Hand-over note after the visit to an air-quality survey group

They fly heavy sampling instruments over industrial sites and want a petrol-engined, fixed-wing unmanned aeroplane that works from wheels on a short-mown strip. They and their partners would take about 60 a year.

**What it carries**
- 10 kg of payload: a box up to 120 × 120 mm and 150 mm high, with M4 feet on 80 × 40 mm centres, loaded from above with the wing in place.
- 12 V, 20 W for the payload throughout the flight.
- Sampling inlets at the front must meet air that neither propeller nor exhaust has touched.

**Flight**
- Take-off mass at most 25 kg, the limit of their operating permit.
- 1.5 hours at 25 m/s with full payload.
- Stall below 20 m/s at full load; never flown above 35 m/s.
- 3.8 g in manoeuvres at full load.

**Ground**
- Landings at 1.2 m/s sink, fully loaded.
- Stands assembled in a shelter bay 4 m wide and 2.5 m deep.
- Travels in a van: taken apart, no piece longer than 1.6 m.
- Works in light rain. Fuel gets spilt when they fill it.
- A helper outside, or the pilot by radio, must be able to stop the engine while the flight controls stay alive.

**Our side**
We cut, machine, form, print and assemble wood, metal and plastics. Our usual suppliers cover castings, mouldings, laminates, welding, springs, electronics, engines and model-aircraft fittings.

---

**Where the propeller goes**

The sampling inlets decide the layout. An engine in the nose would blow over them, so the propeller goes behind the payload. At the end of a long fuselage, the 1.6 kg engine would sit about 0.9 m further aft. Balancing that takes 1.6 × 0.9 / 0.62 = 2.3 kg in the nose, and I don't have it to spare. So I choose a short pod with the engine on its back, and two booms that carry the tail past the propeller.

The propeller is 400 mm across and the booms stand 670 mm apart, which leaves 127 mm from blade tip to tube. Standing level, the tip clears the ground by 83 mm. With the gear bent 24 mm by a hard landing it touches at about 12° nose-up, so the landing attitude is to be worked out, and the leaf made taller if need be.

A tailplane with two fins needs three surfaces. An inverted V needs two panels and two servos, and it braces the booms against each other. Panels of 420 × 215 mm sloping at 37° give 0.115 m² of effective horizontal area and 0.065 m² of vertical area, about 1.05 m behind the centre of gravity.

**Mass and wing**

The mass budget is 10.9 kg with battery and avionics. My piece-by-piece estimate is nearer 11.7 kg, so I design for that: 11.7 + 1.0 trim weights + 10 payload + 1.5 fuel = 24.2 kg.

A 3.3 m wing with chords from 305 to 165 mm has 0.82 m². With a lift coefficient of 1.4 and no credit for the flaps, stall is √(2 × 237 / (1.225 × 0.82 × 1.4)) = 18 m/s.

Two half-wings would be 1.65 m long, too long for the van, and their joint would carry about 333 N m at 3.8 g. Three pieces, 0.71 m and twice 1.29 m, put the joints beside the booms. There each outer panel lifts 332 N at 0.58 m, or 193 N m.

One square 7075 bar per side carries this. At 15.875 mm the stress is 193,000 / 667 = 289 MPa against a yield near 500. A 12.7 mm bar would reach 565 MPa and bend. The bar's lightening holes lie on its neutral axis. It sits in broached sockets held by ribs and yokes, which are joined to the spars by tenons. An 8 mm dowel stops the panel twisting.

Beyond the bar, carbon strips of 8 × 1.5 mm cap a plywood main spar. The moment there is 156 N m and the strips are 36 mm apart, so they see at most 4.3 kN, or 360 MPa. The same strips cap the centre spar, where the moment reaches 310 N m at the wing bolts: 310 / 0.038 / 12 = 680 MPa, still below the 1,000 or so that pultruded carbon bears in compression.

**Skins without a lay-up**

Hand-laid laminate would be stiffer for its weight, but every shell would hold a mould through its cure. I form the wing and tail skins from polycarbonate, nominally 0.8 mm, and the pod from 1.6 mm ASA, then trim most of them on the router. The penalty is that thin plastic buckles early, so the frame inside must hold it.

Between main and rear spar the free skin is 122 mm wide. Three foam stringers cut that to about 28 mm at the root. Buckling stress rises with the square of the ratio, about 19 times, to roughly 7 MPa against an estimated 5 MPa at 3.8 g in the outer panels. Beside the pod the moment is about twice as large, so the centre skin would wrinkle there before 3.8 g and leave the load to the spar caps. It must go to 1 mm, which bears 7 × (1 / 0.8)² = 11 MPa and isn't in the model yet.

Pod frames, wing ribs and wing spars are laser-cut birch plywood with tenons, which locate each other and need no tooling at this volume. Tip caps, servo covers and the tail's end ribs have awkward shapes, so they are printed in nylon powder.

**Pod and balance**

The payload plate lies 274 mm ahead of the main axles, under a cover with six quarter-turn studs. The 2 litre tank sits under the wing, near the centre of gravity, and slides out forward.

Ten kilograms ahead of the wing needs an answer at the other end. Six steel plates, 1.01 kg together, sit in the nose when the aircraft is empty and under the tail roots at full payload. I estimate the centre of gravity at 77 and 88 mm ahead of the axles, inside my window of 65 to 90, but by a margin that only weighing can confirm. With 4 to 5 kg of payload, one plate hangs under each tail root and one stays in the nose. That takes six screws where four are fitted, so two spare M4 × 20 screws go in the box.

A plywood rail stiffens each rim of the open bay against the nose wheel's load. Four drains in the keel let out rain and petrol. Petrol attacks both ASA and polycarbonate, so spills must also be wiped off. Wiping will miss some, so the pod, inside as well as out, and the centre wing get a petrol-proof two-part polyurethane lacquer, water-borne to spare the plastics a strong solvent. It goes on before assembly, with the glue lines masked, and 1.6 m² at 60 g/m² add 0.1 kg. It has still to be proved on strained samples.

**Landing gear**

At 1.2 m/s the aircraft brings 17 J. The main gear is one arched 7075 leaf, 6.35 mm thick, tapering from 62 to 30 mm as its moment falls. I estimate 30 N/mm per wheel, so each takes about 720 N. At the pad's edge that is 720 × 187 / 417 = 323 MPa, and across the bolt holes up to 720 × 187 / 343 = 393, against a yield near 500.

The nose carries 12% of the weight, so about 2 J. Its coil spring takes (40 + 340) / 2 × 0.015 = 2.9 J. With 100 N of drag as well, the 8 mm leg sees about 540 MPa. That rules out aluminium, so it is 42CrMo4.

**Engine and controls**

At 25 m/s and a lift-to-drag ratio of 9, drag is 26 N. With a propeller efficiency of 0.6 that asks 1.1 kW. I buy a 28 cm³ two-stroke of 1.9 kW and hang it on four rubber mounts behind an aluminium firewall. At 0.6 kg/kWh, 1.5 kg of fuel lasts 2.3 hours.

The servos give 1.1 N m, which the levers turn into 1.3 peak and 0.65 continuous at every hinge but the throttle's:
- Aileron at 35 m/s: 750 Pa × 0.3 × 0.043 m² × 0.056 m = 0.54 N m.
- Ruddervator, the same way: 0.24 N m.
- Flap, fully down at 25 m/s: about 0.2 N m.
- Nose wheel, standing: 28 N × 0.7 × 35 mm = 0.7 N m, within peak.
- Throttle: about 0.3 N m by estimate, against 0.55 continuous.

Ailerons and ruddervators hang on a bead of silicone along the lower skin, which seals the gap over almost its whole length. The flaps swing on pivots 30 mm below the wing, so they move back as they drop and open a slot.

**Wiring**

A 14.8 V, 5 Ah pack holds 74 Wh. Payload, avionics, ignition and servos draw about 40 W with converter losses, so with a fifth in reserve it would last 74 × 0.8 / 40 = 1.48 hours, just too short. I fit 6 Ah for 88.8 × 0.8 / 40 = 1.78. The extra 0.1 kg, 0.55 m ahead of the balance, moves it 0.1 × 0.55 / 22.7 = 0.0024 m forward at 10 kg, and the lacquer, 0.17 m ahead, adds 0.0008 m. All six trim weights are under the tail by then. At 0.94 kg together they would leave the balance past its forward limit, so they are 5 mm thick and weigh 0.07 kg more, which brings it 0.07 × 1.11 / 22.7 = 0.0034 m back. Separate 6 V supplies feed the right surfaces, the left surfaces and the pod, and a fourth converter gives 12 V, 2 A. The ignition feed passes an outside switch and a transistor in series, so either stops the engine without touching the servos.

The loom runs along the pod walls to a junction board in the centre wing. Tail leads run inside the booms, with keyed connectors in the clamps.

**Assembly and service**

The plywood skeleton is built first and bonded into the pod shell. Rails, seat and saddle follow, then tank, gear and power unit. Each wing panel is built on its lower skin and closed with the upper one. The surface servos sit on screwed hatches. In the field, two bolts and a tape hold each outer panel, and pinch screws hold booms and tail.

**Check against the brief**

The lacquer and the wheel scales have no shape in the model below. Its release waits until samples have proved the lacquer, the autopilot's hold on the ignition has been tried and the points left open here are settled.

- Payload of 10 kg, box and feet: the box and feet fit, loaded from above, with holes on 80 × 40 mm and over 30 mm free under the cover; the floor under 10 kg is to be tested.
- 12 V, 20 W: met on paper, with 24 W available and a pack that lasts 1.78 hours with a fifth of its charge in reserve.
- Clean air at the front: met by the layout, as propeller and exhaust are behind; the cover still has to be drilled for the customer's inlets.
- 25 kg: 24.2 kg by estimate, lacquer included, and up to 0.1 kg more with the thicker centre skin; to be weighed.
- 1.5 hours: 2.3 by the fuel, 1.78 by the battery with a fifth of its charge in reserve; to be tested.
- Stall below 20 m/s: 18 worked; to be tested.
- 35 m/s: servo torque suffices on paper; to be tested for flutter.
- 3.8 g: bar and spar caps hold on paper. The thicker centre skin, the payload floor, the glued joints, and the front wing bolts at an estimated 840 N each, are to be tested.
- 1.2 m/s sink: to be tested.
- Shelter bay: met, 3.30 × 2.27 m.
- Van: met, the pod with probe and spinner is longest at 1.45 m.
- Light rain and spills: drains and sealed servos fitted, but petrol attacks the plastics wherever the lacquer fails; to be tested.
- Engine stop: met by the circuit, as switch and transistor each cut only the ignition; the radio's half is to be tried.
- Short-mown strip: the take-off run on grass and the tip's clearance are to be worked out, then tried.
- 60 a year: the hours that each aircraft takes us are still to be counted.

One weak spot I don't leave to care alone: the crew must move trim weights with the payload. Weights forgotten in the nose at 10 kg shift the balance 1.01 × 1.73 / 22.7 = 0.077 m and could bring the aircraft down. So three scales that read to 10 g go in the box, and the autopilot holds the ignition off until the crew enter their readings under the three wheels, taken with the aircraft level, and these put the balance within its window. That hold is still to be tried. The rest stays open. At 10 kg the balance is 2 mm from its forward limit, so the payload's own centre of gravity may lie at most 2 × 22.7 / 10 = 4.5 mm ahead of the plate's middle. I have to ask the group where it lies; if further ahead, the tail needs heavier plates. With no payload, no nose weights and the cover off, the aircraft sits on its tail. It needs a stand there, not drawn yet; until then the payload goes in before a weight leaves the nose, and comes out after all are back. A hard landing on a turned nose wheel can overpower the steering servo, so its link needs a sprung joint that gives way, which the model lacks.

design.py (build123d, millimetres) builds the pieces and their assembly, and ends with product, the parts list, where each made piece names the folder of its shop programs. Its other words: bodies: what moves as one, the first standing still; joins: how the copies of a body hold; joints: a tree, each at 0 in the pose drawn; stops: copies that meet at the end of a range; loops: pins that close a linkage; rolls: how it runs on the floor; springs: their two ends; cables: drawn only; order: each copy with the way it comes from, and how far; show: about six seconds of the product at work; along: threaded on before the wire is fixed; beside: lies by the product; carries: the load of its use; yearly: how many are made in a year; spec: the ratings, loads, sizes and flows of such a product; drives: what moves each axis; tools: tool points with their payload; balances: it walks, flies, swims or balances. Part 1 of 5:

FILE: design.py
"""Twin-boom pusher UAV. x runs along the right wing, y forward, z up. Of a pair, copy 1 is the right one."""

import math
from functools import cache

from build123d import *


# Stock and joints
BOND = 0.1  # epoxy line
PLY_3, PLY_4, PLY_6, PLY_9 = 3, 4, 6, 9
ALU_THIN, ALU_MID, ALU_THICK = 1.52, 3.04, 6.35
SKIN = 0.8
POD_WALL = 1.6
PRINT_WALL = 1.6
ROUTED_R = 3
MORTISE_PLAY = 0.3
GROMMET_D, LEAD_SLOT = (13, 6, 8), 6  # in the firewall, the main spring and the keel; the plug lead slips in from the firewall's edge
CLEAR = {2.2: 2.5, 3: 3.4, 4: 4.5, 5: 5.5, 8: 8.4}
PILOT = {2.2: 1.7}
PITCH = {3: 0.5, 4: 0.7, 5: 0.8, 6: 1, 8: 1.25, 10: 1}
T_NUT = {4: (5.4, 12, 3.8), 5: (6.5, 15, 5.8)}  # barrel, flange, barrel length

# Wing: z is measured from its flat underside
WING_Z = 320
HALF_SPAN, JOINT_X, TIP_CAP_X = 1650, 356, 1636
ROOT_LE, ROOT_TE, TIP_LE, TIP_TE = 195, -110, 75, -90
NOSE_RISE, CAMBER, CHIN = 0.04, 0.275, 0.2  # of the chord
EDGE = 2 * SKIN + BOND  # trailing edge
SEAM = 0.2
NOSE_SEAM = 0.0015  # along the top curve, where the upper skin begins
FRONT_SPAR_AT, MAIN_SPAR_AT = 0.12, 0.29  # of the chord
REAR_SPAR_Y = -21.5
CAP_W, CAP_T = 8, 1.5  # carbon spar caps
DOUBLER_L = 150  # the web is doubled where the joiner bar levers on it
SPAR_TENON, REAR_TENON = (11, 29), (6, 13)  # bottom and top
SPAR_SLOT, SPAR_SLOT_PITCH, SPAR_RAIL = 30, 39, 5.5  # lightening slots
RIB_X, RIB_TONGUE, HALF_LAP = [660 + 195 * k for k in range(5)], 9, 12  # the ribs space the spars and stringers
STRINGER_T, STRINGER_Y, TRAILING_STRINGER_Y, NOSE_STRINGER_Y, TAIL_STRINGER_Y = 4, (10, 41, 72), -56, 132, -1016
SERVO_ROOM, LEAD_WAY = (18, 14.5), (45, 40, 10)  # under a wing and a tail stringer; place, length and height of a slot for the leads
BEAD = 4  # filled epoxy backs each leading-edge seam
PLUG = 8  # how far caps and end ribs reach under the skins
BAR, BAR_REACH, BAR_Y, BAR_Z, BAR_BOLT = 15.875, 120, 126, 20, 60
BAR_LEAD, BAR_HOLE, BAR_HOLES = 1, 9.5, (30, 45, 75, 90, 105)  # lead-in, and lightening holes on the neutral axis
SOCKET, SOCKET_WALL, SOCKET_BORE, SOCKET_L, YOKE_AT, STOP_PIN = 19.05, 1.6, 15.95, 127, 112, (3, 20)
DOWEL_HOLE, DOWEL_L, DOWEL_AT = 8.1, 20, (174, 14)
LEAD_AT, CONNECTOR_FLAT = (84, 18), 0.8  # connector in the wing joint
INNER_RIB_X, RIB_TENON, BOOM_TENON = 66, (12, 28), (15, 26)
BAY_HALF, BAY_Y = 62, (-19, 95)  # opening in the centre wing's top
WING_BOLTS = [(x, y) for y in (85, -6) for x in (53, -53)]
BLOCK_REACH, BLOCK_TENON = 13, 12  # a block under each front wing bolt: its reach round the bolt, and the width of its tenons
LOOM_Y, LOOM_D = 74, 28
POST_Y, POST_H, POST_BUSH = 42, 40, 6.5
FAIRING_ROWS = [(15, 75, 48), (62, 79, 60), (110, 81, 69), (158, 82, 75), (214, 82, 78)]  # y, half width, top
FAIRING_WAIST = 20
FAIRING_GAP, FAIRING_HOOK = 0.45, 12  # both side walls hook under the leading edge and hold the fairing's front down
GPS_Y, GPS_Z, GPS_D, GPS_LEAD_X = 120, 70, 48, -52
BREATHER_AT, BREATHER_D = (79, -62), 6
WHISKER_AT, WHISKER_L, WHISKER_RISE = (70, 4), 55, 30
TAPE_T, JOINT_TAPE, EDGE_TAPE, ROOT_TAPE = 0.3, (36, -2, 130), (12, -108, -89), (19, -990, -922)  # width, rear and front
TAPE_LAP, EDGE_TAPE_X, ADHESIVE = 6, -177, 0.12

# Control surfaces: y from the hinge line, z from the hinged skin
HINGE_Y = -40
HINGE_GAP, HINGE_W, HINGE_T = 2, 9, 1
HINGE_Z = SKIN + HINGE_T / 2
LIP_ANGLE, LIP_COVER = 55, 5.5  # the gap strip, and where the fixed skin ends over it
SURFACE_SPAR_Y = -7.5
END_GAP = 1.5
AILERON_X, AILERON_HORN_X = 870, 1148
HORN_PIN, HORN_SLOT, PAD_Y, PAD_D = (-3, -20), (-26, -9.1), -18, 15
FLAP_X, FLAP_LE, FLAP_CHORD = (100, 288), 6, 72
FLAP_DROP, FLAP_CRANK, FLAP_TRAVEL = 30, 21, 45
FLAP_DOWN = 35
FLAP_ARM, FLAP_PLAY, PIVOT_HOLE = (-16, 4), 0.5, 4.1
AILERON_THROW, RUDDER_THROW, STEER_THROW, THROTTLE_THROW = 20, 25, 25, 37.5

# Servos and pushrods
ARM, ARM_T = 17, 3
BALL_Z, BALL_TOP, LINK_L = 4.5, 7, 20
PUSHROD = 64
HATCH_AT, HATCH, HATCH_T, HATCH_FRAME_T = (-17.5, 53), (64, 54), 2.4, 3
HATCH_SCREWS = [(HATCH_AT[0] + x, HATCH_AT[1] + y) for x in (-28, 28) for y in (-21, 21)]
SERVO_SHAFT, SERVO_LUG, SERVO_PITCH = (61, 7.1), -14.5, 39
POD_SERVO_LUG, POD_SERVO_MID = -16.5, 10
POD_SERVO_SCREWS = [(POD_SERVO_MID + u, v) for u in (-24, 24) for v in (-5, 5)]

# Booms and tail
BOOM_X, BOOM_RISE, BOOM_D, BOOM_BORE = 335, 13, 24, 22
STUB_D, SPIGOT_D, SPIGOT_L, STUB_BORE = 23.812, 20, 40, 16
WING_STUB_Y, WING_STUB_L = -112, 178
BOOM_PIN, BOOM_PIN_Y = (6, 40), (-8, 56)  # two cross pins hang each stub between two ribs
TAIL_STUB_Y, TAIL_STUB_L, TAIL_SHANK = -875, 25, 50
CLAMP_L, OVERLAP, SLEEVE_BORE, SLIT, SLIT_L, SLIT_END = 44, 50, 19, 2, 28, 4
LUG_W, LUG_L, LUG_REACH, LUG_SCREW, LUG_TURN = 15, 10, 19.5, 15.2, 50  # under the boom, the rear ones turned inboard
TAIL_SLOPE, TAIL_LE, TAIL_CHORD, RUDDER_CHORD = 37, -915, 215, 53
TAIL_NOSE, TAIL_HALF = 76, 12.3  # the section runs straight behind its nose
APEX_W, ROOT_W, RUDDER_HORN_X = 22, 15, 281
TAIL_SPAR_Y = (-968, -1063.5)
TAIL_TENON, TAIL_TENON_L = (14, 6), 11
BALLAST_Y, BALLAST_X, BALLAST_W = -1018, 16, 12  # seat for the trim weights under each tail root
TAIL_LEAD_Y = -981
STRAPS = [(-955, 11.6), (-1023, 8.2)]  # y, height of the seat
STRAP_W, STRAP_LEG, STRAP_HOLE, STRAP_R = 12, 20, 13, 2

# Pod: z is measured from its rim, which falls toward the nose
RIM_Z, RIM_FALL = 276.5, 4
POD_REAR, POD_WIDEST, POD_NOSE = -128, 250, 828
POD_HALF, POD_DEPTH, REAR_HALF, REAR_DEPTH = 98, 124, 62, 84
NOSE_FULLNESS = 3.5
BELLY = [(1, 0), (0.94, 0.6), (0.85, 1.3), (-0.85, 1.3), (-0.94, 0.6), (-1, 0)]  # poles of the unit section
RIM_GAP = 0.09  # half the bond between shell and saddle
SADDLE_FRONT, SADDLE_R, SADDLE_DRAFT = 203, 8, 4
GASKET_T, GASKET_SET, SEAL_T, SEAL_SET = 3, 2, 1, 0.85  # closed-cell foam and solid rubber, free and squeezed
WING_SPACER_D = 15  # the wing bolts clamp four spacers, and the gasket only seals
COVER_H, COVER_REAR = 134, SADDLE_FRONT + 1
COVER_STUD_Y, COVER_STUD_Z, COVER_STUD_D, COVER_KINK = (228, 500, 782), 9, 5.2, 10
RECEPTACLE, RECEPTACLE_DEEP = (9.5, 7, 6), 3
STUD_L, STUD_EJECT, STUD_RING = 9, 6.5, (6.4, 5, 0.3)  # an unlocked stud springs out clear of its receptacle
LOOM_CLIP_Y, LOOM_CLIP_Z, LOOM_SLOT, LOOM_WAY = (420, 300), -35, (80.5, 231), (7.5, 28)  # along both walls of the payload bay
NOSE_FRAME_Y, WING_FRAME_Y, GEAR_FRAME_Y, RING_Y = 760, 174, 0, -119
BEARER_Y, BEARER_TENON = (224, 328), (53, 65)  # under the payload
LONGERON = (5, 12)  # laps the seam of shell and saddle
RIM_RAIL_W, RIM_RAIL_Z, RIM_RAIL_END = 10, -16, 625  # keeps the open bay's rim from buckling when the nose wheel lands
WING_SEAT_Y = (-32, 186)
RAIL_X, FRAME_WAYS = 40, [(22, 40, 214), (18, 62, 250)]  # holes for leads in the gear frame
BAY_FLOOR_Z = 174  # top face
TENON = 30
PAYLOAD_Y, PAYLOAD = 274, (140, 160)
PAYLOAD_SCREWS = [(x, y) for x in (60, -60) for y in (-66, 66)]
TRAY_Y, TRAY, TRAY_MOUNT = 535, (140, 150), (8, 8)
TRAY_SCREWS = [(x, y) for x in (55, -55) for y in (-67, 67)]
POWER_BOARD, POWER_Y, JUNCTION_BOARD, JUNCTION_Y = (128, 66), -26, (84, 42), 9
POWER_PORTS = {"battery": (-46, 27), "master": (-8, 27), "stop": (58, 10), "ignition": (58, -8), "left": (-46, -28), "right": (-20, -28), "payload": (6, -28), "autopilot": (32, -28)}
JUNCTION_PORTS = {"signals": (0, 15), "engine": (0, -15), **{f"{side}{name}": (s * x, y) for side, s in (("right", 1), ("left", -1))
                                                            for name, (x, y) in {"": (16, -12), " flap": (33, -7), " tail": (33, 5), " aileron": (23, 15)}.items()}}
BOARD_T, BOARD_INSET, SPACER_H = 1.6, 4, 5
BATTERY, BATTERY_Y = (130, 44, 41), 640
WEIGHT_Y, WEIGHT_L, WEIGHT_W, WEIGHT_T, WEIGHTS, WEIGHT_PITCH = (686, 731), 44, (114, 84), 5, 3, 57  # two stacks, clear of the strut seat's screw heads; their own screws pass the steering link
WEIGHT_SCREWS = [(s * WEIGHT_PITCH / 2, y) for y in WEIGHT_Y for s in (1, -1)]
BALLAST_SCREWS = [BALLAST_Y + s * WEIGHT_PITCH / 2 for s in (1, -1)]
TANK, TANK_Y, TANK_R, TANK_WALL, TANK_PAD, BUNG_D = (140, 172, 100), 89.5, 25, 2.2, 3, 20
BOSS_D, BOSS_L, GATE_SCREWS = 34, 6, [(83, 263), (-83, 263)]  # a boss at each end seats the tank in gear frame and gate
VENT_AT, PICKUP_Y, PICKUP_D = (24, 189), 45, 14
DRAIN_D, DRAIN_BEHIND, KEEL_LOW_Y = 4, 5, 530  # spilt petrol and rain leave by the keel
BATTERY_STRAP_W = 20
SWITCH_Y, FILLER_Y, PANEL_Z = (130, 156), 191, 26
PROBE_Z, PROBE_TIP, PROBE_HOLE = 204, 1140, 8
PROBE_BARB, STATIC_RISE, STATIC_HOLES = (1.8, 1.2), 3, (0.8, 30)  # barb and bore; the static barb stands above the pitot's; holes, and how far behind the tip
NOSE_BLOCK_L, NOSE_BED = 19, 0.42  # the block is bedded in filled epoxy

# Landing gear
AXLE_Y, MAIN_WHEEL, NOSE_WHEEL = 0, (140, 40, 70), (100, 30, 52)  # tyre, width, rim
HUB_W, SIDE_SPACER = 30, 8
BEARING, BEARING_PRESS = (8, 22, 7), 0.05  # 608
GEAR_TOP, GEAR_HALF, GEAR_RADII, GEAR_STRAIGHT, GEAR_FOOT = 163, 202, (125, 58), 8, 14
GEAR_W, GEAR_TAPER, GEAR_LEAN = (62, 30), 140, 15  # the leaf narrows as its moment falls: widths, length and slope of the taper
GEAR_BOLTS, GEAR_LEAD = [(x, y) for x in (25, -25) for y in (-18, 18)], (0, -12)
GEAR_PAD, GEAR_PAD_R, PAD_WINDOW = (76, 66), 8, (-15, 15, -23, 23, 6)
WHIP_X = -178
STRUT_Y, TRAIL, STROKE = 774, 35, 15
TUBE_D, TUBE_FOOT_D, TUBE_Z, LEG_D = 12, 15.875, 161, 8
SEAT_Z, SEAT_H, SEAT_W, SEAT_FRONT, SEAT_PITCH = (184, 218), 14, 30, 10, 21
PIN_Z, PIN_D, PIN_SLOT, FLATS = 200, 3, 3.1, 8
FORK_TOP, FORK_W, FORK_T, FORK_R, FORK_EYE = 109, 24, 4.76, 6, 11
LEG_COLLAR, LEG_COLLAR_D, KEY_D = 3, 15.875, 10
STRUT_WASHER = (15, 4.3, 3)  # bridges the keyed holes of fork and steering arm
SPRING_D, SPRING_WIRE, SPRING_COILS, SPRING_PRELOAD = 15.5, 2.5, 9, 2  # 20 N/mm: 340 N and 2.9 J at full stroke
STEER_ARM = 21

# Engine: y from its mounting face, z from the crankshaft
THRUST_Z = 283
ISOLATOR = (15, 12)
ISOLATORS = [(x, z) for x in (39, -39) for z in (13, -27)]
ENGINE_BOLTS = [(x, z) for x in (24, -24) for z in (24, -24)]
FIREWALL_SCREWS = [(53, -6), (-53, -6), (42, -48), (-42, -48)]
IGNITION_Z, IGNITION_PITCH = 253, 68
IGNITION_SCREWS = [(s * IGNITION_PITCH / 2, 0) for s in (1, -1)]
CYLINDER_Y, CYLINDER_Z, NOSE_END, DRIVER_Y = -48, 28, -105, -117
EXHAUST_X, EXHAUST_Z, MUFFLER_W, EXHAUST_PITCH = -32, 38, 38, 28
CARB_Z, CARB_H, CARB_PITCH, BUTTERFLY_Z = -32, 30, 30, -48
THROTTLE_X, THROTTLE_SERVO = 25, (-90, 265)
FILTER_AT, FILTER_D, GROMMET_AT, ROD_HOLE = (-26, -45), 11, (0, -56), (29.5, -42.5)
PROP_D, PROP_PITCH, PROP_HUB, PROP_ANGLE = 400, 280, 18, 35
PROP_ROWS = [(14, 20, 13), (40, 25, 11), (80, 33, 7), (125, 33, 5), (165, 25, 3.5), (190, 16, 2.4), (PROP_D / 2, 7, 1.4)]  # radius, chord, thickness
PROP_WASHER, SPINNER = (34, 3), (28, 26)

# Sizes that follow
MAIN_SPAR_Y = ROOT_LE - MAIN_SPAR_AT * (ROOT_LE - ROOT_TE)
INSIDE = SKIN + BOND
PANEL_X = JOINT_X + SEAM
SPAR_X = (PANEL_X + PLY_9 + BOND, TIP_CAP_X - PLUG - BOND)
CENTRE_X = JOINT_X - PLY_9 - BOND
YOKE_X = (JOINT_X - YOKE_AT, PANEL_X + YOKE_AT)
BOOM_RIB_X = BOOM_X - STUB_D / 2 - BOND - PLY_6 / 2
BLOCK_Z, BLOCK_TENON_X = (INSIDE + PLY_6, INSIDE + 2 * PLY_6), WING_BOLTS[0][0] - BLOCK_REACH + BLOCK_TENON / 2
BOOM_PINS = [(y, BOOM_RISE) for y in BOOM_PIN_Y]
SOCKET_BOLT_X, STOP_PIN_X = BAR_BOLT - SEAM / 2, BAR_REACH + STOP_PIN[0] / 2
AILERON_ENDS = (AILERON_X + END_GAP, TIP_CAP_X - END_GAP)
FLAP_MID, FLAP_HALF = sum(FLAP_X) / 2, (FLAP_X[1] - FLAP_X[0]) / 2
FLAP_RIBS = (ALU_MID / 2 - FLAP_HALF, 0, FLAP_HALF - ALU_MID / 2)
BRACKET_X = [FLAP_MID + s * (FLAP_HALF + FLAP_PLAY + ALU_MID / 2) for s in (-1, 1)]
FLAP_PIN = Vector(0, -FLAP_DROP) + Vector(0, FLAP_CRANK).rotate(Axis.Z, -FLAP_TRAVEL / 2)
BOOM_Z = WING_Z + BOOM_RISE
BOOM_L = WING_STUB_Y - TAIL_STUB_Y - 2 * CLAMP_L
TAIL_TAN = math.tan(math.radians(TAIL_SLOPE))
TAIL_SPAN = BOOM_X / math.cos(math.radians(TAIL_SLOPE))
TAIL_TE = TAIL_LE - TAIL_CHORD
TAIL_HINGE_Y = TAIL_TE + RUDDER_CHORD
TAIL_TAPER = (TAIL_HALF - EDGE / 2) / (TAIL_CHORD - TAIL_NOSE)
TAIL_ENDS = (APEX_W, TAIL_SPAN - ROOT_W)
TAIL_MID, TAIL_L = sum(TAIL_ENDS) / 2, TAIL_ENDS[1] - TAIL_ENDS[0]
RUDDER_HALF = TAIL_L / 2 - END_GAP
TAIL_CLEAR = TAIL_L / 2 - PLUG - BOND
FALL_SIN, FALL_COS = math.sin(math.radians(RIM_FALL)), math.cos(math.radians(RIM_FALL))
LINING = POD_WALL + BOND
SADDLE_Z = WING_Z - GASKET_SET
SEAT_TOP = SADDLE_Z - LINING
SEAT_UNDER = SEAT_TOP - PLY_6
TANK_FLOOR_Z = GEAR_TOP + ALU_MID + 2 * PLY_9 + PLY_6
WING_SPACER = (WING_SPACER_D, CLEAR[5], GASKET_SET + LINING + INSIDE)
TANK_Z = TANK_FLOOR_Z + TANK_PAD + TANK[2] / 2
TRAY_Z = BAY_FLOOR_Z + TRAY_MOUNT[1] + ALU_THIN
FIREWALL_Y = RING_Y - PLY_6 / 2 - ALU_MID / 2
ENGINE_Y = FIREWALL_Y - ALU_MID / 2 - ISOLATOR[1] - ALU_THICK
TUBE_TOP = SEAT_Z[1] + SEAT_H + 0.2
STEER_Z = TUBE_TOP + ALU_MID
STEER_SERVO = (STEER_ARM - ARM, STRUT_Y - PUSHROD)
SHELF_Y, SHELF_Z = STEER_SERVO[1] - 42, STEER_Z + POD_SERVO_LUG
FORK_HALF = HUB_W / 2 + SIDE_SPACER
SPRING_L = TUBE_Z - FORK_TOP - LEG_COLLAR
WHEEL_X = GEAR_HALF + FORK_HALF
WEB_X = THROTTLE_X + POD_SERVO_LUG - PLY_4 / 2
SEAT_SCREWS = [(x, z + SEAT_H / 2) for z in SEAT_Z for x in (SEAT_PITCH / 2, -SEAT_PITCH / 2)]
SERVO_SCREWS = [(HATCH_AT[1] + s * SERVO_PITCH / 2, SERVO_SHAFT[1]) for s in (-1, 1)]

# Datum frames
WING = Pos(0, 0, WING_Z)
POD = Pos(0, 0, RIM_Z) * Rot(-RIM_FALL, 0, 0)
TAIL = Pos(0, 0, BOOM_Z + BOOM_X * TAIL_TAN) * Rot(0, TAIL_SLOPE, 0)  # x runs from the ridge down the right panel
ENGINE = Pos(0, ENGINE_Y, THRUST_Z)
SIDE = Location(Plane.YZ)  # a sketch in y and z, facing right
AFT = Location(Plane.XZ)  # a sketch in x and z, facing aft
OVER = Rot(180, 0, 0)
CUT, KEEP = Mode.SUBTRACT, Mode.INTERSECT


# ---------------------------------------------------------------- sketch and feature helpers


def steps(a, b, n=12):
    return [a + (b - a) * k / n for k in range(n + 1)]


def solve(f, value, low, high):
    """Where the steadily rising or falling f reaches value."""
    rising = f(high) > f(low)
    for _ in range(40):
        mid = (low + high) / 2
        low, high = (mid, high) if (f(mid) < value) == rising else (low, mid)
    return low


def contour(*runs):
    """A closed wire through corners (points), splines (lists of points) and ready edges."""
    edges, ends = [], []
    for run in runs:
        if isinstance(run, list):
            run = Edge.make_spline([Vector(p) for p in run], parameters=steps(0, 1, len(run) - 1))
        start, end = (run @ 0, run @ 1) if isinstance(run, Edge) else (Vector(run), Vector(run))
        if ends and (start - ends[-1]).length > 1e-5:
            edges.append(Edge.make_line(ends[-1], start))
        if isinstance(run, Edge):
            edges.append(run)
        ends += [start, end]
    if (ends[0] - ends[-1]).length > 1e-5:
        edges.append(Edge.make_line(ends[-1], ends[0]))
    return Wire(edges)


def region(*runs):
    face = Face(contour(*runs))
    return face if face.normal_at().Z > 0 else -face


def rounded(*corners):
    """A polygon of corners (x, y) or (x, y, radius)."""
    face = region(*(c[:2] for c in corners))
    for x, y, radius in (c for c in corners if len(c) > 2 and c[2]):
        face = face.fillet_2d(radius, [face.vertices().sort_by_distance((x, y, 0))[0]])
    return face


def both_sides(*corners):
    return (*corners, *((-c[0], *c[1:]) for c in corners[::-1]))


def panel(x0, x1, y0, y1, radius=0):
    return rounded((x0, y0, radius), (x1, y0, radius), (x1, y1, radius), (x0, y1, radius))


def window(x0, x1, y0, y1, radius=0):
    add(panel(x0, x1, y0, y1, radius), mode=CUT)


def mortise(x, y, width, height):
    with Locations((x, y)):
        Rectangle(width + MORTISE_PLAY, height + MORTISE_PLAY, mode=CUT)


def mortise_for(x, width, tenon):
    """For a tenon given by its bottom and top."""
    mortise(x, sum(tenon) / 2, width, tenon[1] - tenon[0])


def holes(d, *centres):
    with Locations(*centres):
        Circle(d / 2, mode=CUT)


def block(x0, x1, y0, y1, z0, z1, radius=0, mode=Mode.ADD):
    extrude(Pos(0, 0, z0) * panel(x0, x1, y0, y1, radius), z1 - z0, dir=(0, 0, 1), mode=mode)


def rod(d, start, end, mode=Mode.ADD):
    way = Vector(end) - Vector(start)
    add(Solid.make_cylinder(d / 2, way.length, Plane(start, z_dir=way)), mode=mode)


def disc(d, z0, z1, at=(0, 0), mode=Mode.ADD):
    rod(d, (*at, z0), (*at, z1), mode)


def hexagon(flats, z0, z1, at=(0, 0), mode=Mode.ADD):
    corners = [Vector(flats / math.sqrt(3), 0).rotate(Axis.Z, 60 * k) for k in range(6)]
    extrude(Pos(*at, z0) * region(*corners), z1 - z0, dir=(0, 0, 1), mode=mode)


def spanwise(face, x0, x1, mode=Mode.ADD):
    """Extrudes a section drawn in y and z along x."""
    extrude(Plane.YZ.offset(x0) * face, x1 - x0, dir=(1, 0, 0), mode=mode)


def tapered(section, x0, x1, mode=Mode.ADD):
    """The ruled solid between section(x0) and section(x1)."""
    loft([Plane.YZ.offset(x) * section(x) for x in (x0, x1)], ruled=True, mode=mode)


def trim(plan):
    extrude(Pos(0, 0, -100) * plan, 200, dir=(0, 0, 1), mode=KEEP)


def turned(face):
    """Revolves a half section drawn in radius and z."""
    revolve(Plane.XZ * face, Axis.Z)


def inward(curve, s, depth):
    """The point that lies depth to the left of the curve."""
    way = (curve(s + 1e-4) - curve(s - 1e-4)).normalized()
    return curve(s) + Vector(-way.Y, way.X) * depth


def trace(curve, depth=0.0, start=0.0, end=1.0):
    return [inward(curve, s, depth) for s in steps(start, end, 16)]


def station(curve, y, depth):
    return solve(lambda s: inward(curve, s, depth).X, y, 0, 1.05)


def level(curve, y, depth):
    return inward(curve, station(curve, y, depth), depth).Y


# ---------------------------------------------------------------- wing


def chord_y(x, fraction):
    """y at that fraction of the outer panel's chord."""
    out = (x - JOINT_X) / (HALF_SPAN - JOINT_X)
    front, back = ROOT_LE + (TIP_LE - ROOT_LE) * out, ROOT_TE + (TIP_TE - ROOT_TE) * out
    return front + (back - front) * fraction


def wing_top(x=JOINT_X):
    chord = chord_y(x, 0) - chord_y(x, 1)
    return lambda s: Vector(chord_y(x, s * s), chord * (1 - s * s) * (NOSE_RISE + CAMBER * s) + EDGE * s * s)


def wing_chin(x=JOINT_X):
    chord = chord_y(x, 0) - chord_y(x, 1)
    return lambda s: Vector(chord_y(x, CHIN * s * s), chord * NOSE_RISE * (1 - s) ** 2)


def headroom(x, y, width):
    """Bottom and top of a square-edged member between the skins."""
    sides = (y - width / 2, y + width / 2)
    low = level(wing_chin(x), sides[1], -INSIDE) if sides[1] > chord_y(x, CHIN) else INSIDE
    return low, min(level(wing_top(x), side, INSIDE) for side in sides)


def wing_lining(x, rear, depth=INSIDE):
    """The inside of the wing from its nose back to y = rear."""
    top = trace(wing_top(x), depth, 0, station(wing_top(x), rear, depth))
    return region(top, (rear, depth), trace(wing_chin(x), -depth)[::-1])


def wing_cell(rear, front, x=JOINT_X):
    """The inside of the wing between two values of y."""
    top = trace(wing_top(x), INSIDE, station(wing_top(x), front, INSIDE), station(wing_top(x), rear, INSIDE))
    return region(top, (rear, INSIDE), (front, INSIDE))


def upper_section(x=JOINT_X):
    return region(trace(wing_top(x), 0, NOSE_SEAM, 1.02), trace(wing_top(x), SKIN, NOSE_SEAM, 1.02)[::-1])


def lower_section(x=JOINT_X):
    back = chord_y(x, 1.04)
    return region(trace(wing_chin(x)), (back, 0), (back, SKIN), trace(wing_chin(x), -SKIN)[::-1])


def hatch_opening(x, y):
    with Locations((x + HATCH_AT[0], y + HATCH_AT[1])):
        RectangleRounded(HATCH[0] + 0.8, HATCH[1] + 0.8, 4.4, mode=CUT)


FLAP_STATION = (FLAP_MID + ALU_MID / 2, HINGE_Y + PUSHROD - SERVO_SHAFT[0])


def centre_plan(upper):
    """The centre skins as trimmed, seen from above."""
    with BuildSketch() as plan:
        front, end = ROOT_LE + 20, JOINT_X + 20
        if upper:
            half = STUB_D / 2 + 0.3
            waist = inward(wing_top(), solve(lambda s: inward(wing_top(), s, SKIN).Y, BOOM_RISE, 0.6, 1), SKIN).X
            point = inward(wing_top(), solve(lambda s: inward(wing_top(), s, SKIN).Y, BOOM_RISE + half, 0.6, 1), SKIN).X
            shoulder = waist + 0.6 * (point - waist)
            slot = [(-half, ROOT_TE), (-half, shoulder, 60), (-2.8, point, ROUTED_R), (2.8, point, ROUTED_R), (half, shoulder, 60), (half, ROOT_TE)]
            add(rounded((0, front), (0, ROOT_TE), *((BOOM_X + c[0], *c[1:]) for c in slot), (end, ROOT_TE), (end, front)))
            window(-BAY_HALF, BAY_HALF, *BAY_Y, 6)
        else:
            x0, x1, y = FLAP_X[0] - 7, FLAP_X[1] + 7, HINGE_Y + FLAP_LE + 3
            add(rounded((0, front), (0, ROOT_TE), (x0, ROOT_TE), (x0, y, ROUTED_R), (x1, y, ROUTED_R), (x1, ROOT_TE), (end, ROOT_TE), (end, front)))
            hatch_opening(*FLAP_STATION)
            holes(12, (JOINT_X + SEAM / 2 - BAR_BOLT, BAR_Y))
            holes(WING_SPACER_D + 0.5, *WING_BOLTS)
            holes(LOOM_D, (0, LOOM_Y))
        mirror(about=Plane.YZ)
    return plan.sketch.face()


def outer_plan(upper):
    with BuildSketch() as plan:
        x0, x1, front = PANEL_X - 20, TIP_CAP_X + 20, ROOT_LE + 20
        y = HINGE_Y + (LIP_COVER if upper else HINGE_GAP / 2)
        add(rounded((x0, front), (x0, chord_y(x0, 1)), (AILERON_X, chord_y(AILERON_X, 1)), (AILERON_X, y, ROUTED_R), (x1, y), (x1, front)))
        if not upper:
            hatch_opening(AILERON_HORN_X, HINGE_Y)
            holes(12, (JOINT_X + SEAM / 2 + BAR_BOLT, BAR_Y))
    return plan.sketch.face()


@cache
def make_centre_upper_skin():
    with BuildPart() as skin:
        tapered(lambda x: upper_section(), -JOINT_X, JOINT_X)
        trim(centre_plan(True))
        disc(BREATHER_D, 0, 50, BREATHER_AT, CUT)
    return skin.part


@cache
def make_centre_lower_skin():
    with BuildPart() as skin:
        tapered(lambda x: lower_section(), -JOINT_X, JOINT_X)
        trim(centre_plan(False))
    return skin.part


@cache
def make_right_upper_skin():
    with BuildPart() as skin:
        tapered(upper_section, PANEL_X, TIP_CAP_X - BOND)
        trim(outer_plan(True))
    return skin.part


@cache
def make_right_lower_skin():
    with BuildPart() as skin:
        tapered(lower_section, PANEL_X, TIP_CAP_X - BOND)
        trim(outer_plan(False))
    return skin.part


def left_hand(right):
    with BuildPart() as left:
        add(right.mirror(Plane.YZ))
    return left.part


@cache
def make_left_upper_skin():
    return left_hand(make_right_upper_skin())


@cache
def make_left_lower_skin():
    return left_hand(make_right_lower_skin())


def spar_line(fraction):
    """Root and tip of an outer spar, seen from above; the rear spar has no sweep."""
    return [Vector(x, spar_y(x, fraction)) for x in (SPAR_X[0] + 0.15 * bool(fraction), SPAR_X[1] - 0.3)]


def spar_y(x, fraction):
    return REAR_SPAR_Y if fraction is None else chord_y(x, fraction)


def sweep_of(fraction):
    """How far a spar falls back in a millimetre of span."""
    return spar_y(0, fraction) - spar_y(1, fraction)


def root_tenon(fraction, low, high):
    """The main spar's tenon enters a closed mortise; those of the thin spars lie in slots open to one skin."""
    return {MAIN_SPAR_AT: SPAR_TENON, FRONT_SPAR_AT: (SPAR_TENON[0], high), None: (low, REAR_TENON[1])}[fraction]


def rib_tongue(x, fraction):
    """Bottom and top of a rib where it passes that spar; a shoulder stops the front spar."""
    if fraction is None:
        return REAR_TENON
    middle, half = sum(headroom(x, chord_y(x, FRONT_SPAR_AT), PLY_3)) / 2, RIB_TONGUE / 2 - 1.5 * (fraction == FRONT_SPAR_AT)
    return middle - half, middle + half


def lighten(x0, x1, room):
    """A row of slots between x0 and x1 in a web whose bottom and top are room(x)."""
    count = int((x1 - x0 - 12) // SPAR_SLOT_PITCH)
    for k in range(count):
        x = (x0 + x1) / 2 + (k - (count - 1) / 2) * SPAR_SLOT_PITCH
        low, high = room(x)
        with Locations((x, (low + high) / 2)):
            SlotOverall(SPAR_SLOT, round(high - low - 2 * SPAR_RAIL), mode=CUT)


def outer_spar(fraction, thickness, width, cap=0.0):
    root, tip = spar_line(fraction)
    (low0, high0), (low1, high1), length = headroom(root.X, root.Y, width), headroom(tip.X, tip.Y, width), (tip - root).length
    along, skew = lambda x: (x - root.X) * length / (tip.X - root.X), thickness * sweep_of(fraction)
    with BuildPart() as spar:
        with BuildSketch():
            add(region((0, low0 + cap), (length, low1 + cap), (length, high1 - cap), (0, high0 - cap)))
            add(panel(-PLY_9, 0, *root_tenon(fraction, low0, high0)))
            for x in RIB_X:
                mortise_for(along(x), PLY_3 + skew, rib_tongue(x, fraction))
            if fraction:
                mortise_for(along(YOKE_X[1]), PLY_9 + skew, SPAR_TENON)
            bays = [*(RIB_X[2:] if cap else (YOKE_X[1] if fraction else root.X, *RIB_X)), tip.X]
            for x0, x1 in zip(bays, bays[1:]):
                lighten(along(x0), along(x1), lambda x: (low0 + (low1 - low0) * x / length, high0 + (high1 - high0) * x / length))
        extrude(amount=thickness / 2, both=True)
    return spar.part


@cache
def make_outer_front_spar():
    return outer_spar(FRONT_SPAR_AT, PLY_3, PLY_3)


@cache
def make_outer_main_spar():
    return outer_spar(MAIN_SPAR_AT, PLY_4, CAP_W, CAP_T + BOND)


@cache
def make_outer_rear_spar():
    return outer_spar(None, PLY_3, PLY_3)


def joint_end(tenon):
    """The right end of a centre spar: a tenon for the end rib and a mortise for the yoke."""
    add(panel(CENTRE_X - 1, CENTRE_X + PLY_9, *tenon))
    mortise_for(YOKE_X[0], PLY_9, SPAR_TENON)


@cache
def make_centre_front_spar():
    room = headroom(JOINT_X, chord_y(JOINT_X, FRONT_SPAR_AT), PLY_3)
    with BuildPart() as spar:
        with BuildSketch():
            add(panel(0, CENTRE_X, *room))
            joint_end(root_tenon(FRONT_SPAR_AT, *room))
            mirror(about=Plane.YZ)
        extrude(amount=PLY_3 / 2, both=True)
    return spar.part


def centre_web(start):
    low, high = headroom(JOINT_X, MAIN_SPAR_Y, CAP_W)
    add(panel(start, CENTRE_X, low + CAP_T + BOND, high - CAP_T - BOND))
    joint_end(SPAR_TENON)
    mortise_for(BOOM_RIB_X, PLY_6, BOOM_TENON)


@cache
def make_centre_main_spar():
    with BuildPart() as spar:
        with BuildSketch():
            centre_web(0)
            mortise_for(INNER_RIB_X, PLY_6, RIB_TENON)
            mortise_for(BLOCK_TENON_X, BLOCK_TENON, BLOCK_Z)
            mirror(about=Plane.YZ)
        extrude(amount=PLY_4 / 2, both=True)
    return spar.part


@cache
def make_centre_doubler():
    with BuildPart() as doubler:
        with BuildSketch():
            centre_web(CENTRE_X - DOUBLER_L)
        extrude(amount=PLY_4 / 2, both=True)
    return doubler.part


@cache
def make_outer_doubler():
    with BuildPart() as doubler:
        add(make_outer_main_spar())
        split(bisect_by=Plane.YZ.offset(DOUBLER_L), keep=Keep.BOTTOM)
    return doubler.part


@cache
def make_centre_rear_spar():
    end = BOOM_RIB_X - PLY_6 / 2 - BOND
    with BuildPart() as spar:
        with BuildSketch():
            add(panel(-end, end, *headroom(JOINT_X, REAR_SPAR_Y, PLY_3)))
            add(panel(-end - PLY_6, end + PLY_6, *root_tenon(None, INSIDE, 50)))
            for x in BRACKET_X:
                mortise(x, 13, ALU_MID, 10)
                mortise(-x, 13, ALU_MID, 10)
        extrude(amount=PLY_3 / 2, both=True)
    return spar.part


@cache
def make_spar_cap(length):
    with BuildPart() as cap:
        block(0, length, -CAP_W / 2, CAP_W / 2, -CAP_T / 2, CAP_T / 2)
    return cap.part


def socket_hole():
    with Locations((BAR_Y, BAR_Z)):
        Rectangle(SOCKET + 2 * BOND, SOCKET + 2 * BOND, mode=CUT)


def flatted(d):
    """A connector's section: its flat sets the key upright."""
    with BuildSketch() as section:
        Circle(d / 2)
        window(-d, d, -d, CONNECTOR_FLAT - d / 2)
    return section.sketch.face()


def joint_rib(outer):
    """Holds the socket's mouth, and passes its load to the tenons of main and front spar."""
    x = PANEL_X + PLY_9 / 2 if outer else JOINT_X
    with BuildPart() as rib:
        with BuildSketch():
            add(wing_lining(x + outer * PLY_9 / 2, ROOT_TE + 14))
            socket_hole()
            mortise_for(chord_y(x, MAIN_SPAR_AT) - (PLY_4 + BOND) / 2, 2 * PLY_4 + BOND + outer * PLY_9 * sweep_of(MAIN_SPAR_AT), SPAR_TENON)
            mortise_for(chord_y(x, FRONT_SPAR_AT), PLY_3 + outer * PLY_9 * sweep_of(FRONT_SPAR_AT), root_tenon(FRONT_SPAR_AT, 0, 50))
            holes(DOWEL_HOLE, DOWEL_AT)
            add(Pos(*LEAD_AT) * flatted((SLEEVE_BORE if outer else STUB_BORE) + BOND), mode=CUT)
            if outer:
                mortise_for(REAR_SPAR_Y, PLY_3, root_tenon(None, 0, 50))
                window(-12, 30, 7, 20, 5)
                window(37, 67, 7, 28, 6)
            else:
                holes(BOOM_PIN[0] + BOND, *BOOM_PINS)
                window(10, 38, 9, 22, 6)
        extrude(amount=PLY_9 / 2, both=True)
    return rib.part


@cache
def make_end_rib():
    return joint_rib(False)


@cache
def make_root_rib():
    return joint_rib(True)


@cache
def make_inner_rib():
    with BuildPart() as rib:
        with BuildSketch():
            add(wing_cell(REAR_SPAR_Y + PLY_3 / 2 + BOND, MAIN_SPAR_Y - CAP_W / 2 - BOND))
            add(panel(90, MAIN_SPAR_Y - PLY_4 / 2 - BOND, 4, 37))
            add(panel(90, MAIN_SPAR_Y + PLY_4 / 2 + 3, *RIB_TENON))
            window(24, 74, 12, 27, 6)
            mortise_for(WING_BOLTS[0][1], BLOCK_TENON, BLOCK_Z)
        extrude(amount=PLY_6 / 2, both=True)
    return rib.part


def board_holes(size):
    return [(x * (size[0] / 2 - BOARD_INSET), y * (size[1] / 2 - BOARD_INSET)) for x in (1, -1) for y in (1, -1)]


@cache
def make_wing_floor():
    half = INNER_RIB_X - PLY_6 / 2 - BOND
    with BuildPart() as floor:
        with BuildSketch():
            add(panel(-half, half, REAR_SPAR_Y + PLY_3 / 2 + BOND, MAIN_SPAR_Y - CAP_W / 2 - BOND))
            holes(CLEAR[5], *WING_BOLTS)
            holes(LOOM_D, (0, LOOM_Y))
            holes(POST_BUSH + BOND, (0, POST_Y))
            holes(POST_BUSH + BOND, *((x, y + JUNCTION_Y) for x, y in board_holes(JUNCTION_BOARD)))
        extrude(amount=PLY_6 / 2, both=True)
    return floor.part


@cache
def make_bolt_block():
    """The pod hangs on the front wing bolts: this passes the pull of one to inner rib and main spar, by a tenon in each."""
    (x, y), half = WING_BOLTS[0], BLOCK_TENON / 2
    rib, web = INNER_RIB_X - PLY_6 / 2 - BOND, MAIN_SPAR_Y - PLY_4 / 2 - BOND
    with BuildPart() as part:
        with BuildSketch():
            add(rounded((x - BLOCK_REACH, y - BLOCK_REACH, 6), (rib, y - BLOCK_REACH), (rib, web), (x - BLOCK_REACH, web)))
            add(panel(rib - 1, rib + PLY_6, y - half, y + half))
            add(panel(BLOCK_TENON_X - half, BLOCK_TENON_X + half, web - 1, web + PLY_4))
            holes(CLEAR[5], (x, y))
        extrude(amount=PLY_6 / 2, both=True)
    return part.part


@cache
def make_joiner_socket():
    """x runs inward from the mouth. The bolt draws the bar tight to its floor, and a cross pin stops the bar at the bolt hole."""
    with BuildPart() as socket:
        with BuildSketch(Plane.YZ):
            Rectangle(SOCKET, SOCKET)
            Rectangle(SOCKET_BORE, SOCKET_BORE, mode=CUT)
        extrude(amount=SOCKET_L)
        disc(CLEAR[5], -SOCKET, 0, (SOCKET_BOLT_X, 0), CUT)
        disc(STOP_PIN[0], -SOCKET, SOCKET, (STOP_PIN_X, 0), CUT)
    return socket.part


def yoke(x0, x1):
    """Closes round the socket at the bar's end, tenoned into main and front spar; its faces lie at the sections x0 and x1."""
    web, front = chord_y(x0, MAIN_SPAR_AT) + PLY_4 / 2 + BOND, chord_y(x1, FRONT_SPAR_AT) - PLY_3 / 2 - BOND
    with BuildPart() as part:
        with BuildSketch():
            add(wing_lining(x1, web + (CAP_W - PLY_4) / 2))
            window(front, ROOT_LE, -1, 50)
            add(panel(web, web + CAP_W, 4, 35))
            add(panel(web - 2 * (PLY_4 + BOND), front + PLY_3 + BOND, *SPAR_TENON))
            socket_hole()
        extrude(amount=PLY_9 / 2, both=True)
    return part.part


@cache
def make_centre_yoke():
    return yoke(JOINT_X, JOINT_X)


@cache
def make_outer_yoke():
    return yoke(YOKE_X[1] - PLY_9 / 2, YOKE_X[1] + PLY_9 / 2)


@cache
def make_joiner_bar():
    with BuildPart() as bar:
        Box(2 * BAR_REACH, BAR, BAR)
        chamfer(bar.edges().filter_by(Axis.X, reverse=True), BAR_LEAD)
        with Locations((BAR_BOLT, 0), (-BAR_BOLT, 0)):
            Hole(5 / 2)
        for x in (s * x for x in BAR_HOLES for s in (1, -1)):
            rod(BAR_HOLE, (x, -BAR, 0), (x, BAR, 0), CUT)
    return bar.part


@cache
def make_boom_rib():
    """Shares the stub's two pins with the end rib, and ties them to main and rear spar."""
    doubler = MAIN_SPAR_Y - 1.5 * PLY_4 - 2 * BOND
    with BuildPart() as rib:
        with BuildSketch():
            add(wing_cell(ROOT_TE + 14, doubler))
            add(panel(doubler - 1, MAIN_SPAR_Y + PLY_4 / 2, *BOOM_TENON))
            mortise_for(REAR_SPAR_Y, PLY_3, root_tenon(None, 0, 50))
            holes(BOOM_PIN[0] + BOND, *BOOM_PINS)
            holes(STUB_BORE, LEAD_AT)
        extrude(amount=PLY_6 / 2, both=True)
    return rib.part


STRINGER_ENDS = dict(zip(STRINGER_Y, (SPAR_X[1], RIB_X[3] + PLUG, RIB_X[0] + PLUG)))  # they run out toward the swept main spar


def rib_holes(x):
    """y, z and diameter of a hole in each cell of the rib at x."""
    walls = [REAR_SPAR_Y, *(y for y in STRINGER_Y if STRINGER_ENDS[y] > x), chord_y(x, MAIN_SPAR_AT)]
    cells = [((a + b) / 2, b - a, level(wing_top(x), (a + b) / 2, 0)) for a, b in zip(walls, walls[1:])]
    return [(y, depth / 2, round(min(width, depth) - 13)) for y, width, depth in cells if width > 20]


@cache
def make_wing_rib(k):
    x = RIB_X[k]
    face = x + PLY_3 / 2
    rear, main, front = REAR_SPAR_Y + PLY_3 / 2 + BOND, chord_y(face, MAIN_SPAR_AT) - BOND, chord_y(face, FRONT_SPAR_AT) - PLY_3 / 2 - BOND
    low, high = rib_tongue(x, MAIN_SPAR_AT)
    with BuildPart() as rib:
        with BuildSketch():
            add(wing_cell(rear, main - CAP_W / 2, face))
            add(panel(main - CAP_W, main - PLY_4 / 2, low - 2.5, high + 2.5))
            add(panel(main - CAP_W, front, low, high))
            add(panel(front - 1, front + PLY_3 + BOND, *rib_tongue(x, FRONT_SPAR_AT)))
            add(panel(TRAILING_STRINGER_Y + STRINGER_T / 2 + BOND if x < AILERON_X else rear - PLY_3, rear + 1, *REAR_TENON))
            for y in (y for y in STRINGER_Y if STRINGER_ENDS[y] > x):
                mortise_for(y, STRINGER_T, (HALF_LAP, 50))
            for y, z, d in rib_holes(x):
                holes(d, (y, z))
        extrude(amount=PLY_3 / 2, both=True)
    return rib.part


def over_servo(x, floor, room):
    """A stringer bridges the hatch of the servo whose arm is at x."""
    half = HATCH[0] / 2 + 5
    window(x + HATCH_AT[0] - half, x + HATCH_AT[0] + half, floor - 10, floor + room, 3)


def stringer_ways(y, root, servo_x):
    if y == STRINGER_Y[2]:
        with Locations((root + LEAD_WAY[0], LEAD_AT[1])):
            SlotOverall(*LEAD_WAY[1:], mode=CUT)
    elif y in STRINGER_Y:
        over_servo(servo_x, 0, SERVO_ROOM[0])


@cache
def make_outer_stringer(y):
    x0, x1 = SPAR_X[0], STRINGER_ENDS.get(y, AILERON_X - PLUG)
    with BuildPart() as stringer:
        with BuildSketch():
            add(region((x0, INSIDE), (x1, INSIDE), [(x, headroom(x, y, STRINGER_T)[1]) for x in steps(x1, x0, 6)]))
            for x in (x for x in RIB_X if x < x1 and y in STRINGER_Y):
                mortise_for(x, PLY_3, (0, HALF_LAP))
            stringer_ways(y, x0, AILERON_HORN_X)
        extrude(amount=STRINGER_T / 2, both=True)
    return stringer.part


@cache
def make_centre_stringer(y):
    reach = JOINT_X - SOCKET_L - 1
    x0, x1 = (INNER_RIB_X + PLY_6 / 2 + BOND, BOOM_RIB_X - PLY_6 / 2 - BOND) if y in STRINGER_Y else (-reach, reach)
    with BuildPart() as stringer:
        with BuildSketch():
            add(panel(x0, x1, *headroom(JOINT_X, y, STRINGER_T)))
            stringer_ways(y, x0, FLAP_STATION[0])
        extrude(amount=STRINGER_T / 2, both=True)
    return stringer.part


def bead_section(x):
    back = chord_y(x, 0) - BEAD
    top, chin = (trace(curve, depth, 0, station(curve, back, depth)) for curve, depth in ((wing_top(x), INSIDE), (wing_chin(x), -INSIDE)))
    return region(top, chin[::-1])


@cache
def make_centre_bead():
    with BuildPart() as bead:
        spanwise(bead_section(JOINT_X), -CENTRE_X, CENTRE_X)
    return bead.part


@cache
def make_right_bead():
    with BuildPart() as bead:
        tapered(bead_section, *SPAR_X)
    return bead.part


@cache
def make_left_bead():
    return left_hand(make_right_bead())


def make_tape(curve, width, rear, front):
    """A strip of tape lying chordwise on that curve."""
    ends = [station(curve, y, 0) for y in (front, rear)]
    with BuildPart() as tape:
        spanwise(region(trace(curve, -ADHESIVE, *ends), trace(curve, -ADHESIVE - TAPE_T, *ends)[::-1]), -width / 2, width / 2)
    return tape.part


@cache
def make_right_tip_cap():
    reach = HALF_SPAN - TIP_CAP_X

    def slice_at(angle):
        shrink = 1 - math.cos(math.radians(angle))
        back = chord_y(TIP_CAP_X, 1)
        pinch = lambda p: Vector(back + 4 * shrink + (p.X - back) * (1 - 0.16 * shrink), p.Y * (1 - 0.8 * shrink) + 1.3 * shrink * min(p.Y / EDGE, 1))
        top, chin = [pinch(p) for p in trace(wing_top(TIP_CAP_X))], [pinch(p) for p in trace(wing_chin(TIP_CAP_X))]
        chin = [Vector(p.X, top[0].Y * q.Y / trace(wing_chin(TIP_CAP_X))[0].Y) for p, q in zip(chin, trace(wing_chin(TIP_CAP_X)))]
        x = reach * math.sin(math.radians(angle)) / math.sin(math.radians(75))
        return Pos(x, 0, 3 * shrink) * SIDE * region(top, (top[-1].X, 0), chin[::-1])

    with BuildPart() as cap:
        loft([slice_at(angle) for angle in steps(0, 75, 5)])
        spanwise(wing_lining(TIP_CAP_X, REAR_SPAR_Y - PLY_3 / 2), -PLUG, 0)
        spanwise(panel(-14, 56, 3, 14, 4), -PLUG, 5, CUT)
    return cap.part


@cache
def make_left_tip_cap():
    return left_hand(make_right_tip_cap())


def belly(t):
    """The unit section of pod, cover and fairing: x from 1 to -1, depth from 0 to 1 and back."""
    weights = [math.comb(5, k) * t**k * (1 - t) ** (5 - k) for k in range(6)]
    return [sum(w * pole[i] for w, pole in zip(weights, BELLY)) for i in (0, 1)]


def arch(y, half, base, rise, skirt=0.0, flare=0.0):
    """That section across y, with a straight skirt beyond its base."""
    curve = Edge.make_bezier(*((half * u, base + rise * v) for u, v in BELLY))
    foot = base - math.copysign(skirt, rise)
    return Pos(0, y, 0) * AFT * region(curve, *([(-half - flare, foot), (half + flare, foot)] if skirt else []))


POST_TOP = INSIDE + PLY_6 + POST_H

@cache
def make_wing_fairing():
    wall = PRINT_WALL
    front = Plane(WING.inverse() * POD * Pos(0, SADDLE_FRONT, 0) * AFT)  # it leans to meet the nose cover
    over_wing = trace(wing_top(), -FAIRING_GAP, 0, 0.9)
    under_wing = trace(wing_chin(), FAIRING_GAP, 0, station(wing_chin(), ROOT_LE - FAIRING_HOOK, FAIRING_GAP))
    with BuildPart() as room:
        loft([arch(y - 0.5, half - wall, FAIRING_WAIST, top - wall - FAIRING_WAIST, FAIRING_WAIST + 1) for y, half, top in FAIRING_ROWS])
        split(bisect_by=front.offset(wall), keep=Keep.TOP)
        disc(GPS_D + 5, GPS_Z - 7, 100, (0, GPS_Y), CUT)
        disc(13, POST_TOP, 100, (0, POST_Y), CUT)
    with BuildPart() as fairing:
        loft([arch(y, half, FAIRING_WAIST, top - FAIRING_WAIST, FAIRING_WAIST - 0.4) for y, half, top in FAIRING_ROWS])
        split(bisect_by=front, keep=Keep.TOP)
        disc(GPS_D + 2, GPS_Z - 8, GPS_Z, (0, GPS_Y))
        add(room.part, mode=CUT)
        spanwise(region(over_wing, (over_wing[-1].X, -5), (under_wing[-1].X, -5), under_wing[::-1]), -100, 100, CUT)
        disc(GPS_D + 3, GPS_Z, 100, (0, GPS_Y), CUT)
        disc(8, 50, 100, (GPS_LEAD_X, GPS_Y), CUT)
        disc(CLEAR[4], 40, 100, (0, POST_Y), CUT)
        disc(8.5, POST_TOP + 5, 100, (0, POST_Y), CUT)
    return fairing.part


# ---------------------------------------------------------------- control surfaces


def aileron_size(x):
    """Chord, and radius of the gap strip about the hinge."""
    hinge = Vector(HINGE_Y, HINGE_Z)
    return HINGE_Y - chord_y(x, 1), min((wing_top(x)(s) - hinge).length for s in steps(0.75, 0.95, 200))


def aileron_at(x):
    """The same, on the straight taper between the aileron's ends."""
    out = (x - AILERON_ENDS[0]) / (AILERON_ENDS[1] - AILERON_ENDS[0])
    return [a + (b - a) * out for a, b in zip(*map(aileron_size, AILERON_ENDS))]


RUDDER_SIZE = (RUDDER_CHORD, EDGE + 2 * TAIL_TAPER * RUDDER_CHORD - HINGE_Z - BOND)


def on_lip(radius, angle):
    """A point round the hinge, angle degrees forward of upright."""
    return Vector(0, HINGE_Z) + Vector(0, radius).rotate(Axis.Z, -angle)


def surface_slope(chord, radius):
    """Degrees by which the top falls from the gap strip to the trailing edge."""
    rise = EDGE - HINGE_Z
    return math.degrees(math.asin(radius / math.hypot(chord, rise)) - math.atan2(rise, chord))


def surface_top(size, y, depth):
    slope = surface_slope(*size)
    touch = on_lip(size[1] - depth, -slope)
    return touch.Y + (y - touch.X) * math.tan(math.radians(slope))


def lip_arc(size, depth, reverse=False, to=80):
    points = [on_lip(size[1] - depth, angle) for angle in (to, 30, -surface_slope(*size))]
    return Edge.make_three_point_arc(*(points[::-1] if reverse else points))


def surface_section(size):
    back = -size[0] - 2
    return region(lip_arc(size, 0), (back, surface_top(size, back, 0)), (back, surface_top(size, back, SKIN)), lip_arc(size, SKIN, True))


def surface_plan(size_at, x0, x1):
    return region(*((x, -size_at(x)[0]) for x in (x0, x1)), *((x, on_lip(size_at(x)[1], LIP_ANGLE).X) for x in (x1, x0)))


def surface_skin(size_at, x0, x1):
    """The top of a control surface, with the gap strip as its curled front edge."""
    with BuildPart() as skin:
        tapered(lambda x: surface_section(size_at(x)), x0, x1)
        trim(surface_plan(size_at, x0 - 20, x1 + 20))
    return skin.part


def surface_sole(size_at, x0, x1, horn_x):
    with BuildPart() as sole:
        with BuildSketch():
            add(region((x0, -HINGE_GAP / 2), (x0, -size_at(x0)[0]), (x1, -size_at(x1)[0]), (x1, -HINGE_GAP / 2)))
            mortise(horn_x - ALU_MID / 2, sum(HORN_SLOT) / 2, ALU_MID, HORN_SLOT[1] - HORN_SLOT[0])
        extrude(amount=SKIN / 2, both=True)
    return sole.part


def surface_spar(size_at, x0, x1):
    top = lambda x: surface_top(size_at(x), SURFACE_SPAR_Y - PLY_3 / 2, INSIDE)
    with BuildPart() as spar:
        extrude(region((x0, INSIDE), (x1, INSIDE), (x1, top(x1)), (x0, top(x0))), PLY_3 / 2, both=True)
    return spar.part


def hinge_strip(x0, x1):
    with BuildPart() as strip:
        extrude(panel(x0 + 3, x1 - 3, -HINGE_W / 2, HINGE_W / 2), HINGE_T / 2, both=True)
    return strip.part


def horn(size):
    (back, front), (y, z) = HORN_SLOT, HORN_PIN
    with BuildPart() as blade:
        with BuildSketch():
            add(rounded((front, surface_top(size, front, INSIDE)), (back, surface_top(size, back, INSIDE)), (back, -BOND), (back - 5, -BOND), (back - 5, -2.5),
                        (y - 2, z - 5, 5), (y + 5, z - 5, 4.5), (y + 5, z + 2, 5), (front + 5, -BOND), (front, -BOND)))
            holes(3, HORN_PIN)
        extrude(amount=ALU_MID / 2, both=True)
    return blade.part


def rudder_at(x):
    return RUDDER_SIZE


@cache
def make_right_aileron_skin():
    return surface_skin(aileron_at, *AILERON_ENDS)


@cache
def make_left_aileron_skin():
    return left_hand(make_right_aileron_skin())


@cache
def make_aileron_sole():
    return surface_sole(aileron_at, *AILERON_ENDS, AILERON_HORN_X)


@cache
def make_aileron_spar():
    return surface_spar(aileron_at, *AILERON_ENDS)


@cache
def make_aileron_hinge():
    return hinge_strip(*AILERON_ENDS)


@cache
def make_aileron_horn():
    return horn(aileron_at(AILERON_HORN_X))


@cache
def make_ruddervator_skin():
    return surface_skin(rudder_at, -RUDDER_HALF, RUDDER_HALF)


@cache
def make_ruddervator_sole():
    return surface_sole(rudder_at, -RUDDER_HALF, RUDDER_HALF, RUDDER_HORN_X - TAIL_MID)


@cache
def make_ruddervator_spar():
    return surface_spar(rudder_at, -RUDDER_HALF, RUDDER_HALF)


@cache
def make_ruddervator_hinge():
    return hinge_strip(-RUDDER_HALF, RUDDER_HALF)


@cache
def make_ruddervator_horn():
    return horn(RUDDER_SIZE)


@cache
def make_horn_patch():
    """Doubles the top skin where the horn is bonded under it."""
    with BuildPart() as patch:
        Cylinder(PAD_D / 2, SKIN)
    return patch.part


def flap_top(s):
    return Vector(FLAP_LE - FLAP_CHORD * s * s, INSIDE + FLAP_CHORD * s * (1 - s * s) * (0.55 - 0.3 * s) + (EDGE + 0.05 - INSIDE) * s * s)


@cache
def make_flap_skin():
    inner = trace(flap_top, SKIN, 0, station(flap_top, FLAP_LE - FLAP_CHORD, SKIN))
    with BuildPart() as skin:
        spanwise(region(trace(flap_top), inner[::-1]), -FLAP_HALF, FLAP_HALF)
    return skin.part


@cache
def make_flap_sole():
    with BuildPart() as sole:
        with BuildSketch():
            add(panel(-FLAP_HALF, FLAP_HALF, FLAP_LE - FLAP_CHORD, FLAP_LE))
            for x in FLAP_RIBS:
                mortise(x, FLAP_ARM[0] + 15, ALU_MID, 30)
        extrude(amount=SKIN / 2, both=True)
    return sole.part


@cache
def make_flap_rib():
    """Rib, hinge arm and crank in one: the end ribs take the pivots, the middle one the pushrod."""
    top = trace(flap_top, INSIDE, 0, station(flap_top, FLAP_LE - FLAP_CHORD + 12, INSIDE))
    with BuildPart() as rib:
        with BuildSketch():
            add(region(top, (top[-1].X, INSIDE)))
            add(rounded((FLAP_ARM[0], 2), (FLAP_ARM[0], -1), (-4.5, -FLAP_DROP - 5, 4.5), (4.5, -FLAP_DROP - 5, 4.5), (FLAP_PIN.X + 7, FLAP_PIN.Y + 2, 5), (FLAP_ARM[1], -1), (FLAP_ARM[1], 2)))
            holes(3, (0, -FLAP_DROP), FLAP_PIN)
        extrude(amount=ALU_MID / 2, both=True)
    return rib.part
